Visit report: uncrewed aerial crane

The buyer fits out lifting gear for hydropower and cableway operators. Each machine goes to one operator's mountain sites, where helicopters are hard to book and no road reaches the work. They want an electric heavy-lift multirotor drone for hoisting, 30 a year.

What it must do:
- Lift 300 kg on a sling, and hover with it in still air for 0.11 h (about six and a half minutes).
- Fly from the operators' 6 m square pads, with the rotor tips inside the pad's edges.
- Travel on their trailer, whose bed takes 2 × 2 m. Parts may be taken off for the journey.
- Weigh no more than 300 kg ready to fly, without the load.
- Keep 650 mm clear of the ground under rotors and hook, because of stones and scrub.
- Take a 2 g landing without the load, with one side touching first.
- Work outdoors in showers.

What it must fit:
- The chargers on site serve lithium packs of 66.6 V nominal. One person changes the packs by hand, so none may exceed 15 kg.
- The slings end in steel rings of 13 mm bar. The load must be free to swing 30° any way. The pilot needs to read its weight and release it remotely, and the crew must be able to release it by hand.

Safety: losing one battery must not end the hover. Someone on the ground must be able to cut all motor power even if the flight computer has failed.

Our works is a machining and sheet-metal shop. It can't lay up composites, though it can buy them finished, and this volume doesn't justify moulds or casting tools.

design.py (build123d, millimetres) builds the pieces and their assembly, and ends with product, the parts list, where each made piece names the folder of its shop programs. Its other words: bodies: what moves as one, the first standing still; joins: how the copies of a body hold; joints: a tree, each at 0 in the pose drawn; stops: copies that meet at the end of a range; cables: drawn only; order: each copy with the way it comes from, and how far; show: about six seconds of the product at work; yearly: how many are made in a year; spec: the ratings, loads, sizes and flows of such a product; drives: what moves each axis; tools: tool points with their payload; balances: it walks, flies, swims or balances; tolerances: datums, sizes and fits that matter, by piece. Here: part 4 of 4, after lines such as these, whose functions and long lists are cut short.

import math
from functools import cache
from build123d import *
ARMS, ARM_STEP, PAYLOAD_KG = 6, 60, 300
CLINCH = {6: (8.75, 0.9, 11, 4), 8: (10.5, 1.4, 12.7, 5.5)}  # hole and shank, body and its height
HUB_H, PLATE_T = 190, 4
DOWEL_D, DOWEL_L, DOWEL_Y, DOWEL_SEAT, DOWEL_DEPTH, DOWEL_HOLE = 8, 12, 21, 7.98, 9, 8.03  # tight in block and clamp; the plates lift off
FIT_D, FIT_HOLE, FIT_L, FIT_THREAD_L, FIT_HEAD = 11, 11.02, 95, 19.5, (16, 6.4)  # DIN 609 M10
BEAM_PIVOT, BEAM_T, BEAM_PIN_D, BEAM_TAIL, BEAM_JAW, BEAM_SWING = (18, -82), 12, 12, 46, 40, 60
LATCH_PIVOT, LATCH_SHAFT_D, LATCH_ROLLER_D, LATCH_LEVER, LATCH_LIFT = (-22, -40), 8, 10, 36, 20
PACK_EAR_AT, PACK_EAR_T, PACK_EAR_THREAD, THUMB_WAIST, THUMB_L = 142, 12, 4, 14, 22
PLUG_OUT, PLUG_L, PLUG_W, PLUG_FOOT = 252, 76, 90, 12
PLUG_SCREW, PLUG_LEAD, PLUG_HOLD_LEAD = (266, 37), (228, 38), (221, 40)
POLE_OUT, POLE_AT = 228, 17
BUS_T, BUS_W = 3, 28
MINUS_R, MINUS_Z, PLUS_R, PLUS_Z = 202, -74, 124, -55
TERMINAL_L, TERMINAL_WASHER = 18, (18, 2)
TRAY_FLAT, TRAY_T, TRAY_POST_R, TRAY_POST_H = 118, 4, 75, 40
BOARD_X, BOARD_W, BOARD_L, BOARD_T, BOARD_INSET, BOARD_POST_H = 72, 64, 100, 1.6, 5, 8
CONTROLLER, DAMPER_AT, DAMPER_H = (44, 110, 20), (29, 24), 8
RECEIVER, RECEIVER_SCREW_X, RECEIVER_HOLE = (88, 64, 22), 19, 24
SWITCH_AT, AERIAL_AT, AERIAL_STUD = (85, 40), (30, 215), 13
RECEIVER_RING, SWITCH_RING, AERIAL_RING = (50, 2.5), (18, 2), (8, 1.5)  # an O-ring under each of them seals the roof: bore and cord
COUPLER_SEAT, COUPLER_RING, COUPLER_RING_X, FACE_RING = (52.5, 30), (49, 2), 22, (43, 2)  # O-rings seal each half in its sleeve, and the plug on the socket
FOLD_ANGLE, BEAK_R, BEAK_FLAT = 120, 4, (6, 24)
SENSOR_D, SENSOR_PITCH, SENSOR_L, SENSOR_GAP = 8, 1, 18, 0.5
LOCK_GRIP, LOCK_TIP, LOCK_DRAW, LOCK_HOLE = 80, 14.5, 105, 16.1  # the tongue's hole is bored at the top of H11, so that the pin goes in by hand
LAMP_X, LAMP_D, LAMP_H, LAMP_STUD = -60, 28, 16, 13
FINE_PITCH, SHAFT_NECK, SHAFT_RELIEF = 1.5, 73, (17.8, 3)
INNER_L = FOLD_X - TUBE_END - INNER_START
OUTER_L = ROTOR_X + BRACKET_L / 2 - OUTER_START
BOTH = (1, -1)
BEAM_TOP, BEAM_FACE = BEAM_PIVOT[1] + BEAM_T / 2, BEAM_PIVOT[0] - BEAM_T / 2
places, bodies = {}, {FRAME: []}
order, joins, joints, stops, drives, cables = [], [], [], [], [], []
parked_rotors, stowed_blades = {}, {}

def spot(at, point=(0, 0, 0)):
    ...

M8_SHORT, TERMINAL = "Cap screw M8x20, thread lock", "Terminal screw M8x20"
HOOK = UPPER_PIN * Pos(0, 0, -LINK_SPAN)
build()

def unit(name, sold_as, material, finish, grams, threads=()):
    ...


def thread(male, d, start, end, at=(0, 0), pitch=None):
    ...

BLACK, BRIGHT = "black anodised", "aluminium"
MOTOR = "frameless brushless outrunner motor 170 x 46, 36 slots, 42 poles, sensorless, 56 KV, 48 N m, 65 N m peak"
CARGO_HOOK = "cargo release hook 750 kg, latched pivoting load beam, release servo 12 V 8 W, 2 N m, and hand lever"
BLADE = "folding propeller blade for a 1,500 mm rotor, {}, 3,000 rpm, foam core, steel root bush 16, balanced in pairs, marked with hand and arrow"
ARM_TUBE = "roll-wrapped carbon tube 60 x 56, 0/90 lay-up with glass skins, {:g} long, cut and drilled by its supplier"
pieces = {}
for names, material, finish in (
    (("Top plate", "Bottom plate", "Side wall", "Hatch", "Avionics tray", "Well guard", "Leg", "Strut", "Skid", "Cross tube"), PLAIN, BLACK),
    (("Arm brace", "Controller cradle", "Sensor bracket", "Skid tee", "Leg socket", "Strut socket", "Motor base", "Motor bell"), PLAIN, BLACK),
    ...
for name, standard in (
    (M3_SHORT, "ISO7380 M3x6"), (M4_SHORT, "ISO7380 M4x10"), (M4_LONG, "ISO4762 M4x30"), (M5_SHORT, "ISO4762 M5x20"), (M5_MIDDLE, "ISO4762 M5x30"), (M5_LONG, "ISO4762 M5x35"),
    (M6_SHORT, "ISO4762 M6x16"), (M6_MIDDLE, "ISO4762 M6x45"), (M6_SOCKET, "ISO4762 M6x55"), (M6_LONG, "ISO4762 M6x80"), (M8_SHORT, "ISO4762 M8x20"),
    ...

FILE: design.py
pieces["Root dowel"] = {"bought": f"ISO2338 {DOWEL_D}x{DOWEL_L}", "material": "stainless steel 303", "finish": "stainless steel"}
for name, (bore, cord) in (("Receiver", RECEIVER_RING), ("Switch", SWITCH_RING), ("Aerial", AERIAL_RING), ("Connector", COUPLER_RING), ("Face", FACE_RING)):
    pieces[f"{name} O-ring"] = {"bought": f"ORING {bore}x{cord}", "material": "rubber EPDM", "finish": "black rubber"}
for entry in (
    *(unit(name, ARM_TUBE.format(length), "carbon-epoxy laminate", "#1b1f26 plastic", grams)
      for name, length, grams in (("Inner tube", INNER_L, 305), ("Outer tube", OUTER_L, 500), ("Lower outer tube", OUTER_L, 500))),
    unit("Motor stator", MOTOR, "copper on silicon steel", "copper", 2650),
    unit("Magnet ring", MOTOR, "steel ring with neodymium magnets", "#14171f paint", 1270),
    *(unit(f"Blade {hand}", BLADE.format(hand), "carbon-epoxy laminate", "#30343b plastic", 310) for hand in ("CW", "CCW")),
    unit("Speed controller", "potted field-oriented speed controller 18S, 80 V, 300 A, 400 A peak, CAN, with lamp output", "aluminium", BLACK, 520),
    unit("Battery pack", "lithium battery pack 18S 66.6 V 36 Ah, 700 A peak, with protection, thermistors, pre-charge, fused 2 A auxiliary output, and a contactor that opens unless its hold input is fed",
         "aluminium", "#3a3f47 paint", 13500),
    unit("Pack connector", "finger-safe blind-mate battery connector, 2 floating poles 700 A, auxiliary, hold and data contacts, M8 terminals", "PBT-GF30 V0", "black plastic", 230,
         [thread(False, 6, 0, PLUG_FOOT, (PLUG_SCREW[0], s * PLUG_SCREW[1])) for s in BOTH]
         + [thread(False, 8, z + HUB_H / 2, z + HUB_H / 2 - 19, (POLE_OUT, s)) for s, z in ((-POLE_AT, PLUS_Z + BUS_T), (POLE_AT, MINUS_Z))]),
    unit("Pack fuse", "bolt-on sand-filled high-speed fuse 700 A 150 V, breaks 50 kA at 80 V DC", "ceramic with copper blades", "#e4e1d8 plastic", 170),
    unit("Motor fuse", "bolt-on sand-filled high-speed fuse 250 A 150 V, breaks 50 kA at 80 V DC", "ceramic with copper blades", "#e4e1d8 plastic", 65),
    unit("Busbar nut", "self-clinching nut M8 for a 10.5 hole", "steel", "zinc steel", 3.6, [thread(False, 8, -CLINCH[8][1], CLINCH[8][3])]),
    unit(TERMINAL, "cap screw M8 x 20, 8.8, with captive conical spring washer DIN 6796", "steel", "zinc steel", 17, [thread(True, 8, 0, -TERMINAL_L)]),
    unit("Busbar insulator", "standoff insulator 26 x 40, M8 inserts", "bakelite", "red plastic", 50, [thread(False, 8, 0, 18), thread(False, 8, PLUS_Z + HUB_H / 2, PLUS_Z + HUB_H / 2 - 18)]),
    unit("Cable lug", "right-angle ring terminal 35 mm2, M8", "copper", "tin", 14),
    unit("Straight lug", "straight ring terminal 35 mm2, M8", "copper", "tin", 12),
    unit("Fold socket", "finger-safe panel blade socket, 2 poles 250 A, 400 A peak, and 2 data contacts, potted, IP67 when mated", "PBT-GF30 V0", "black plastic", 110),
    unit("Fold plug", "panel blade plug, 2 poles 250 A, 400 A peak, and 2 data contacts, potted, IP67 when mated", "PBT-GF30 V0", "black plastic", 110),
    unit("Pin sensor, thread lock", "short flush inductive proximity sensor M8 x 1, 5 V, 2 mm range, IP67", "stainless steel 303", "stainless steel", 6, [thread(True, SENSOR_D, 0, SENSOR_L, pitch=SENSOR_PITCH)]),
    unit("Flight controller", "flight controller 5 V 2.5 W: triple inertial sensors, barometer, two supply inlets, 30 latching sockets", "ABS", "orange plastic", 125),
    unit("Damper", "rubber vibration mount 8 x 8 M3, stud and tapped hole, 45 Shore A", "rubber", "black rubber", 2, [thread(True, 3, 0, -6), thread(False, 3, DAMPER_H, DAMPER_H - 5)]),
    unit("Radio", "control and telemetry radio 5 V 1 W, with aerial socket", "ABS", "black plastic", 40),
    unit("Stop receiver", "flight termination receiver 868 MHz with its own hand-held stop button, 36 to 90 V 2 W: two supplies, two latching relay channels, six fused hold outputs",
         "ABS", "red plastic", 55),
    unit("Aerial", "stub aerial 2.4 GHz, M6 bulkhead", "TPE", "grey plastic", 12, [thread(True, 6, 0, -AERIAL_STUD)]),
    unit("Stop aerial", "puck aerial 868 MHz, M6 bulkhead", "ASA", "#25282d plastic", 35, [thread(True, 6, 0, -AERIAL_STUD)]),
    unit("Satellite aerial", "active dual-band satellite puck aerial, M6 bulkhead", "ASA", "#25282d plastic", 50, [thread(True, 6, 0, -AERIAL_STUD)]),
    unit("Satellite receiver", "RTK satellite receiver with heading from two aerials, 5 V 0.8 W", "ASA", "#25282d plastic", 110, [thread(False, 4, 0, 10, (s * RECEIVER_SCREW_X, 0)) for s in BOTH]),
    unit("Arming switch", "sealed latching push switch 16 mm, two poles, 2 A, with guard ring", "PA6", "#c9a45c plastic", 18, [thread(True, 16, 0, -12, pitch=FINE_PITCH)]),
    unit("Camera", "pilot's ball camera 12 V 3 W with video link", "ASA", "black plastic", 140),
    unit("White lamp", "navigation lamp, white LED 12 V 1 W, M6 stud", "PC", "#c8d4e6 plastic", 14, [thread(True, 6, 0, -LAMP_STUD)]),
    unit("Red lamp", "navigation lamp, red LED 12 V 1 W, M6 stud", "PC", "#c0281e plastic", 14, [thread(True, 6, 0, -LAMP_STUD)]),
    unit("Load cell", "ring load cell 20 kN with amplifier, 44 x 15, bore 16.5", "stainless steel 304", "stainless steel", 120),
    unit("Hook body", CARGO_HOOK, "aluminium", BLACK, 640),
    unit("Hook latch", CARGO_HOOK, "hardened stainless steel 420", "stainless steel", 65),
    unit("Hook beam", CARGO_HOOK, "hardened stainless steel 420", "stainless steel", 95),
    unit("Hook pin", "shoulder screw 16 x 60, M12, ISO 7379, 12.9", "alloy steel 12.9", "blackened steel", 139.7, [thread(True, 12, -4, -18)]),
    unit("Fitted bolt", "hexagon fitted bolt DIN 609 M10 x 95, shank 11 k6, 8.8", "steel", "zinc steel", 79, [thread(True, 10, FIT_THREAD_L - FIT_L, -FIT_L)]),
    unit("Hardened washer", "heavy washer DIN 6340, 10.5 x 28 x 4, 350 HV", "hardened steel", "zinc steel", 16.6),
    unit("Disc spring", "disc spring 31.5 x 16.3 x 0.8, series C, 1.85 high when free, 650 N at 1.2", "spring steel", "zinc steel", 3.6),
    unit("Wave spring", "bearing preload wave spring 46.5 x 40, 3.5 high when free, 130 N at 2", "spring steel", "oiled spring steel", 3),
    unit("Bore circlip", "bore circlip DIN 472 47 x 1.75, groove 49.5 x 1.85", "spring steel", "oiled spring steel", 6.48),
    unit("Lock pin", "ball lock pin 16 x 80, button handle and lanyard, stainless, 110 kN double shear", "stainless steel 304", "stainless steel", 180),
    unit("Hinge bush", "flanged composite bush 16 x 18 x 17, flange 24", "mild steel strip with sintered bronze and PTFE lining", "tin-plated steel", 8.3),
    unit("Pack thumb screw", "captive knurled thumb screw M6 x 22, head 24 x 5, nylon patch", "stainless steel 303", "stainless steel", 21, [thread(True, 6, -THUMB_WAIST, -THUMB_L)]),
    unit("Tray post", "male-female hexagon standoff M4 x 40 + 8, 7 across flats, brass", "brass", "brass", 14.43, [thread(True, 4, -1.05, -8), thread(False, 4, TRAY_POST_H, TRAY_POST_H - 8)]),
    unit("Board post", "male-female hexagon standoff M3 x 8 + 6, 5.5 across flats, brass", "brass", "brass", 1.78, [thread(True, 3, -0.75, -6), thread(False, 3, BOARD_POST_H, BOARD_POST_H - 6)]),
    unit("Tube plug", "ribbed end plug for round tube 60 x 2", "polyethylene", "black plastic", 14),
    unit("Spring pin", "slotted spring pin ISO 8752 4 x 16, heavy duty, 11.24 kN", "spring steel", "oiled spring steel", 0.93),
    unit("Plate grommet", "push-in rubber grommet for an 8 mm hole, bore 4, 4 mm panel", "rubber", "black rubber", 0.5),
    unit("Slot grommet", "closed oblong membrane grommet for a 62 x 42 slot", "rubber EPDM", "black rubber", 11),
    unit("Skid cap", "rubber ferrule for 40 mm tube", "rubber EPDM", "black rubber", 28),
):
    pieces |= entry
pieces["Bore circlip"]["flexible"] = True

FOLDS, LOCKS = ([f"{kind} {k + 1}" for k in range(ARMS)] for kind in ("fold", "lock"))

product = {
    "name": "Heavy-lift coaxial multirotor drone, 300 kg",
    "yearly": 30,
    "pieces": pieces,
    "bodies": bodies,
    "joins": joins,
    "joints": joints,
    "stops": stops,
    "drives": drives,
    "tools": [{"on": "Hook beam-1", "at": spot(HOOK, (0, 0, BEAM_TOP)), "payload_kg": PAYLOAD_KG}],
    "balances": True,
    # The inner tube lies between root block and root sleeve, and is reamed with them.
    "tolerances": {"together": [*[[root, plate] for root in ("Root block", "Root clamp") for plate in ("Top plate", "Bottom plate")], ["Root block", "Root sleeve"]]},
    # Rails: the bus, 66.6 V (54 to 75.6) from six packs, each through its contactor and a 700 A fuse to the two rings; 300 A a pack in loaded hover, 670 A peak.
    #   A short in an arm draws 12 to 20 kA: its motor's fuse breaks that, and the packs' fuses, with a sixth of it each, stay whole.
    #   12 V 1 A and 5 V 1 A from each regulator board. Each board hangs on one pack's auxiliary output, ahead of the contactor, so the avionics run with the bus dead.
    # Motors: each has its own 250 A fuse, 35 mm2 silicone pair (150 A, 330 A peak), fold connector and controller, with three phase leads.
    #   Its own CAN lead runs to the flight controller and brings back speed, current and heat. No encoders and no brakes. The lamp hangs on the lower motor's controller.
    #   Sleeving, cable ties and the plugs at the leads' ends are left off
    # Flight controller: 5 V from both boards; it reads load cell, satellite receiver, radio, stop receiver, the packs and the six pin sensors, each on its own lead.
    #   The heading comes from the two satellite aerials. There is no compass: the bus's field is twice the Earth's.
    #   It ends each burst above the motor fuses' 250 A after 10 s, which their melting curve must confirm, and holds each pack below 700 A, also when one has dropped out.
    # Hook servo: 12 V and signal from the right board. Camera: 12 V from the left board.
    # Stop receiver: it has its own aerial and hand-held button, and each of its two channels has its own pack, its own pole of the arming switch and its own leads.
    #   Either channel feeds the six hold leads, each fused on its own. A contactor is closed only while its hold lead is fed; the flight controller has no part in that.
    # Arming: the switch is set with the bus dead, the crew walks out, and the hand-held closes the contactors. The motors start only with all six lock pins home.
    # Stop: the button, or the switch on the ground, opens both channels and so all six contactors, and they stay open.
    #   A broken hold lead opens its own pack, and the other five carry the hover with 340 A each; a lost link changes nothing.
    "cables": cables,
    # The leads are no steps of it: they are crimped on the bench, and go into the tubes with the fold's sockets and plugs
    "order": order,
    "show": [
        {"move": {name: 1080 for name in parked_rotors} | {"hook pitch": 20, "hook roll": -15}, "seconds": 1.8, "steady": True},
        {"move": {name: 1800 for name in parked_rotors} | {"hook pitch": 0, "hook roll": 0, "hook latch": LATCH_LIFT}, "seconds": 1.2, "steady": True},
        {"move": {name: 2160 + angle for name, angle in parked_rotors.items()} | {"hook release": BEAM_SWING}, "seconds": 1, "steady": True},
        {"move": stowed_blades | {name: LOCK_DRAW for name in LOCKS} | {"hook release": 0}, "seconds": 0.8},
        {"move": {name: FOLD_ANGLE for name in FOLDS} | {"hook latch": 0}, "seconds": 1.5},
    ],
    # Watts and hours are loaded hover in still air, worked out from the blades and the 14.4 kWh that the bays hold.
    "spec": {"grams": 250000, "volts": 66.6, "watts": 112000, "run_hours": 0.11, "use": "vehicle, outdoor", "rpm": 2200,
             "loads": [{"on": "Hook beam-1", "newtons": round(9.81 * PAYLOAD_KG), "way": [0, 0, -1], "at": spot(HOOK, (0, 0, BEAM_TOP))}]},
}
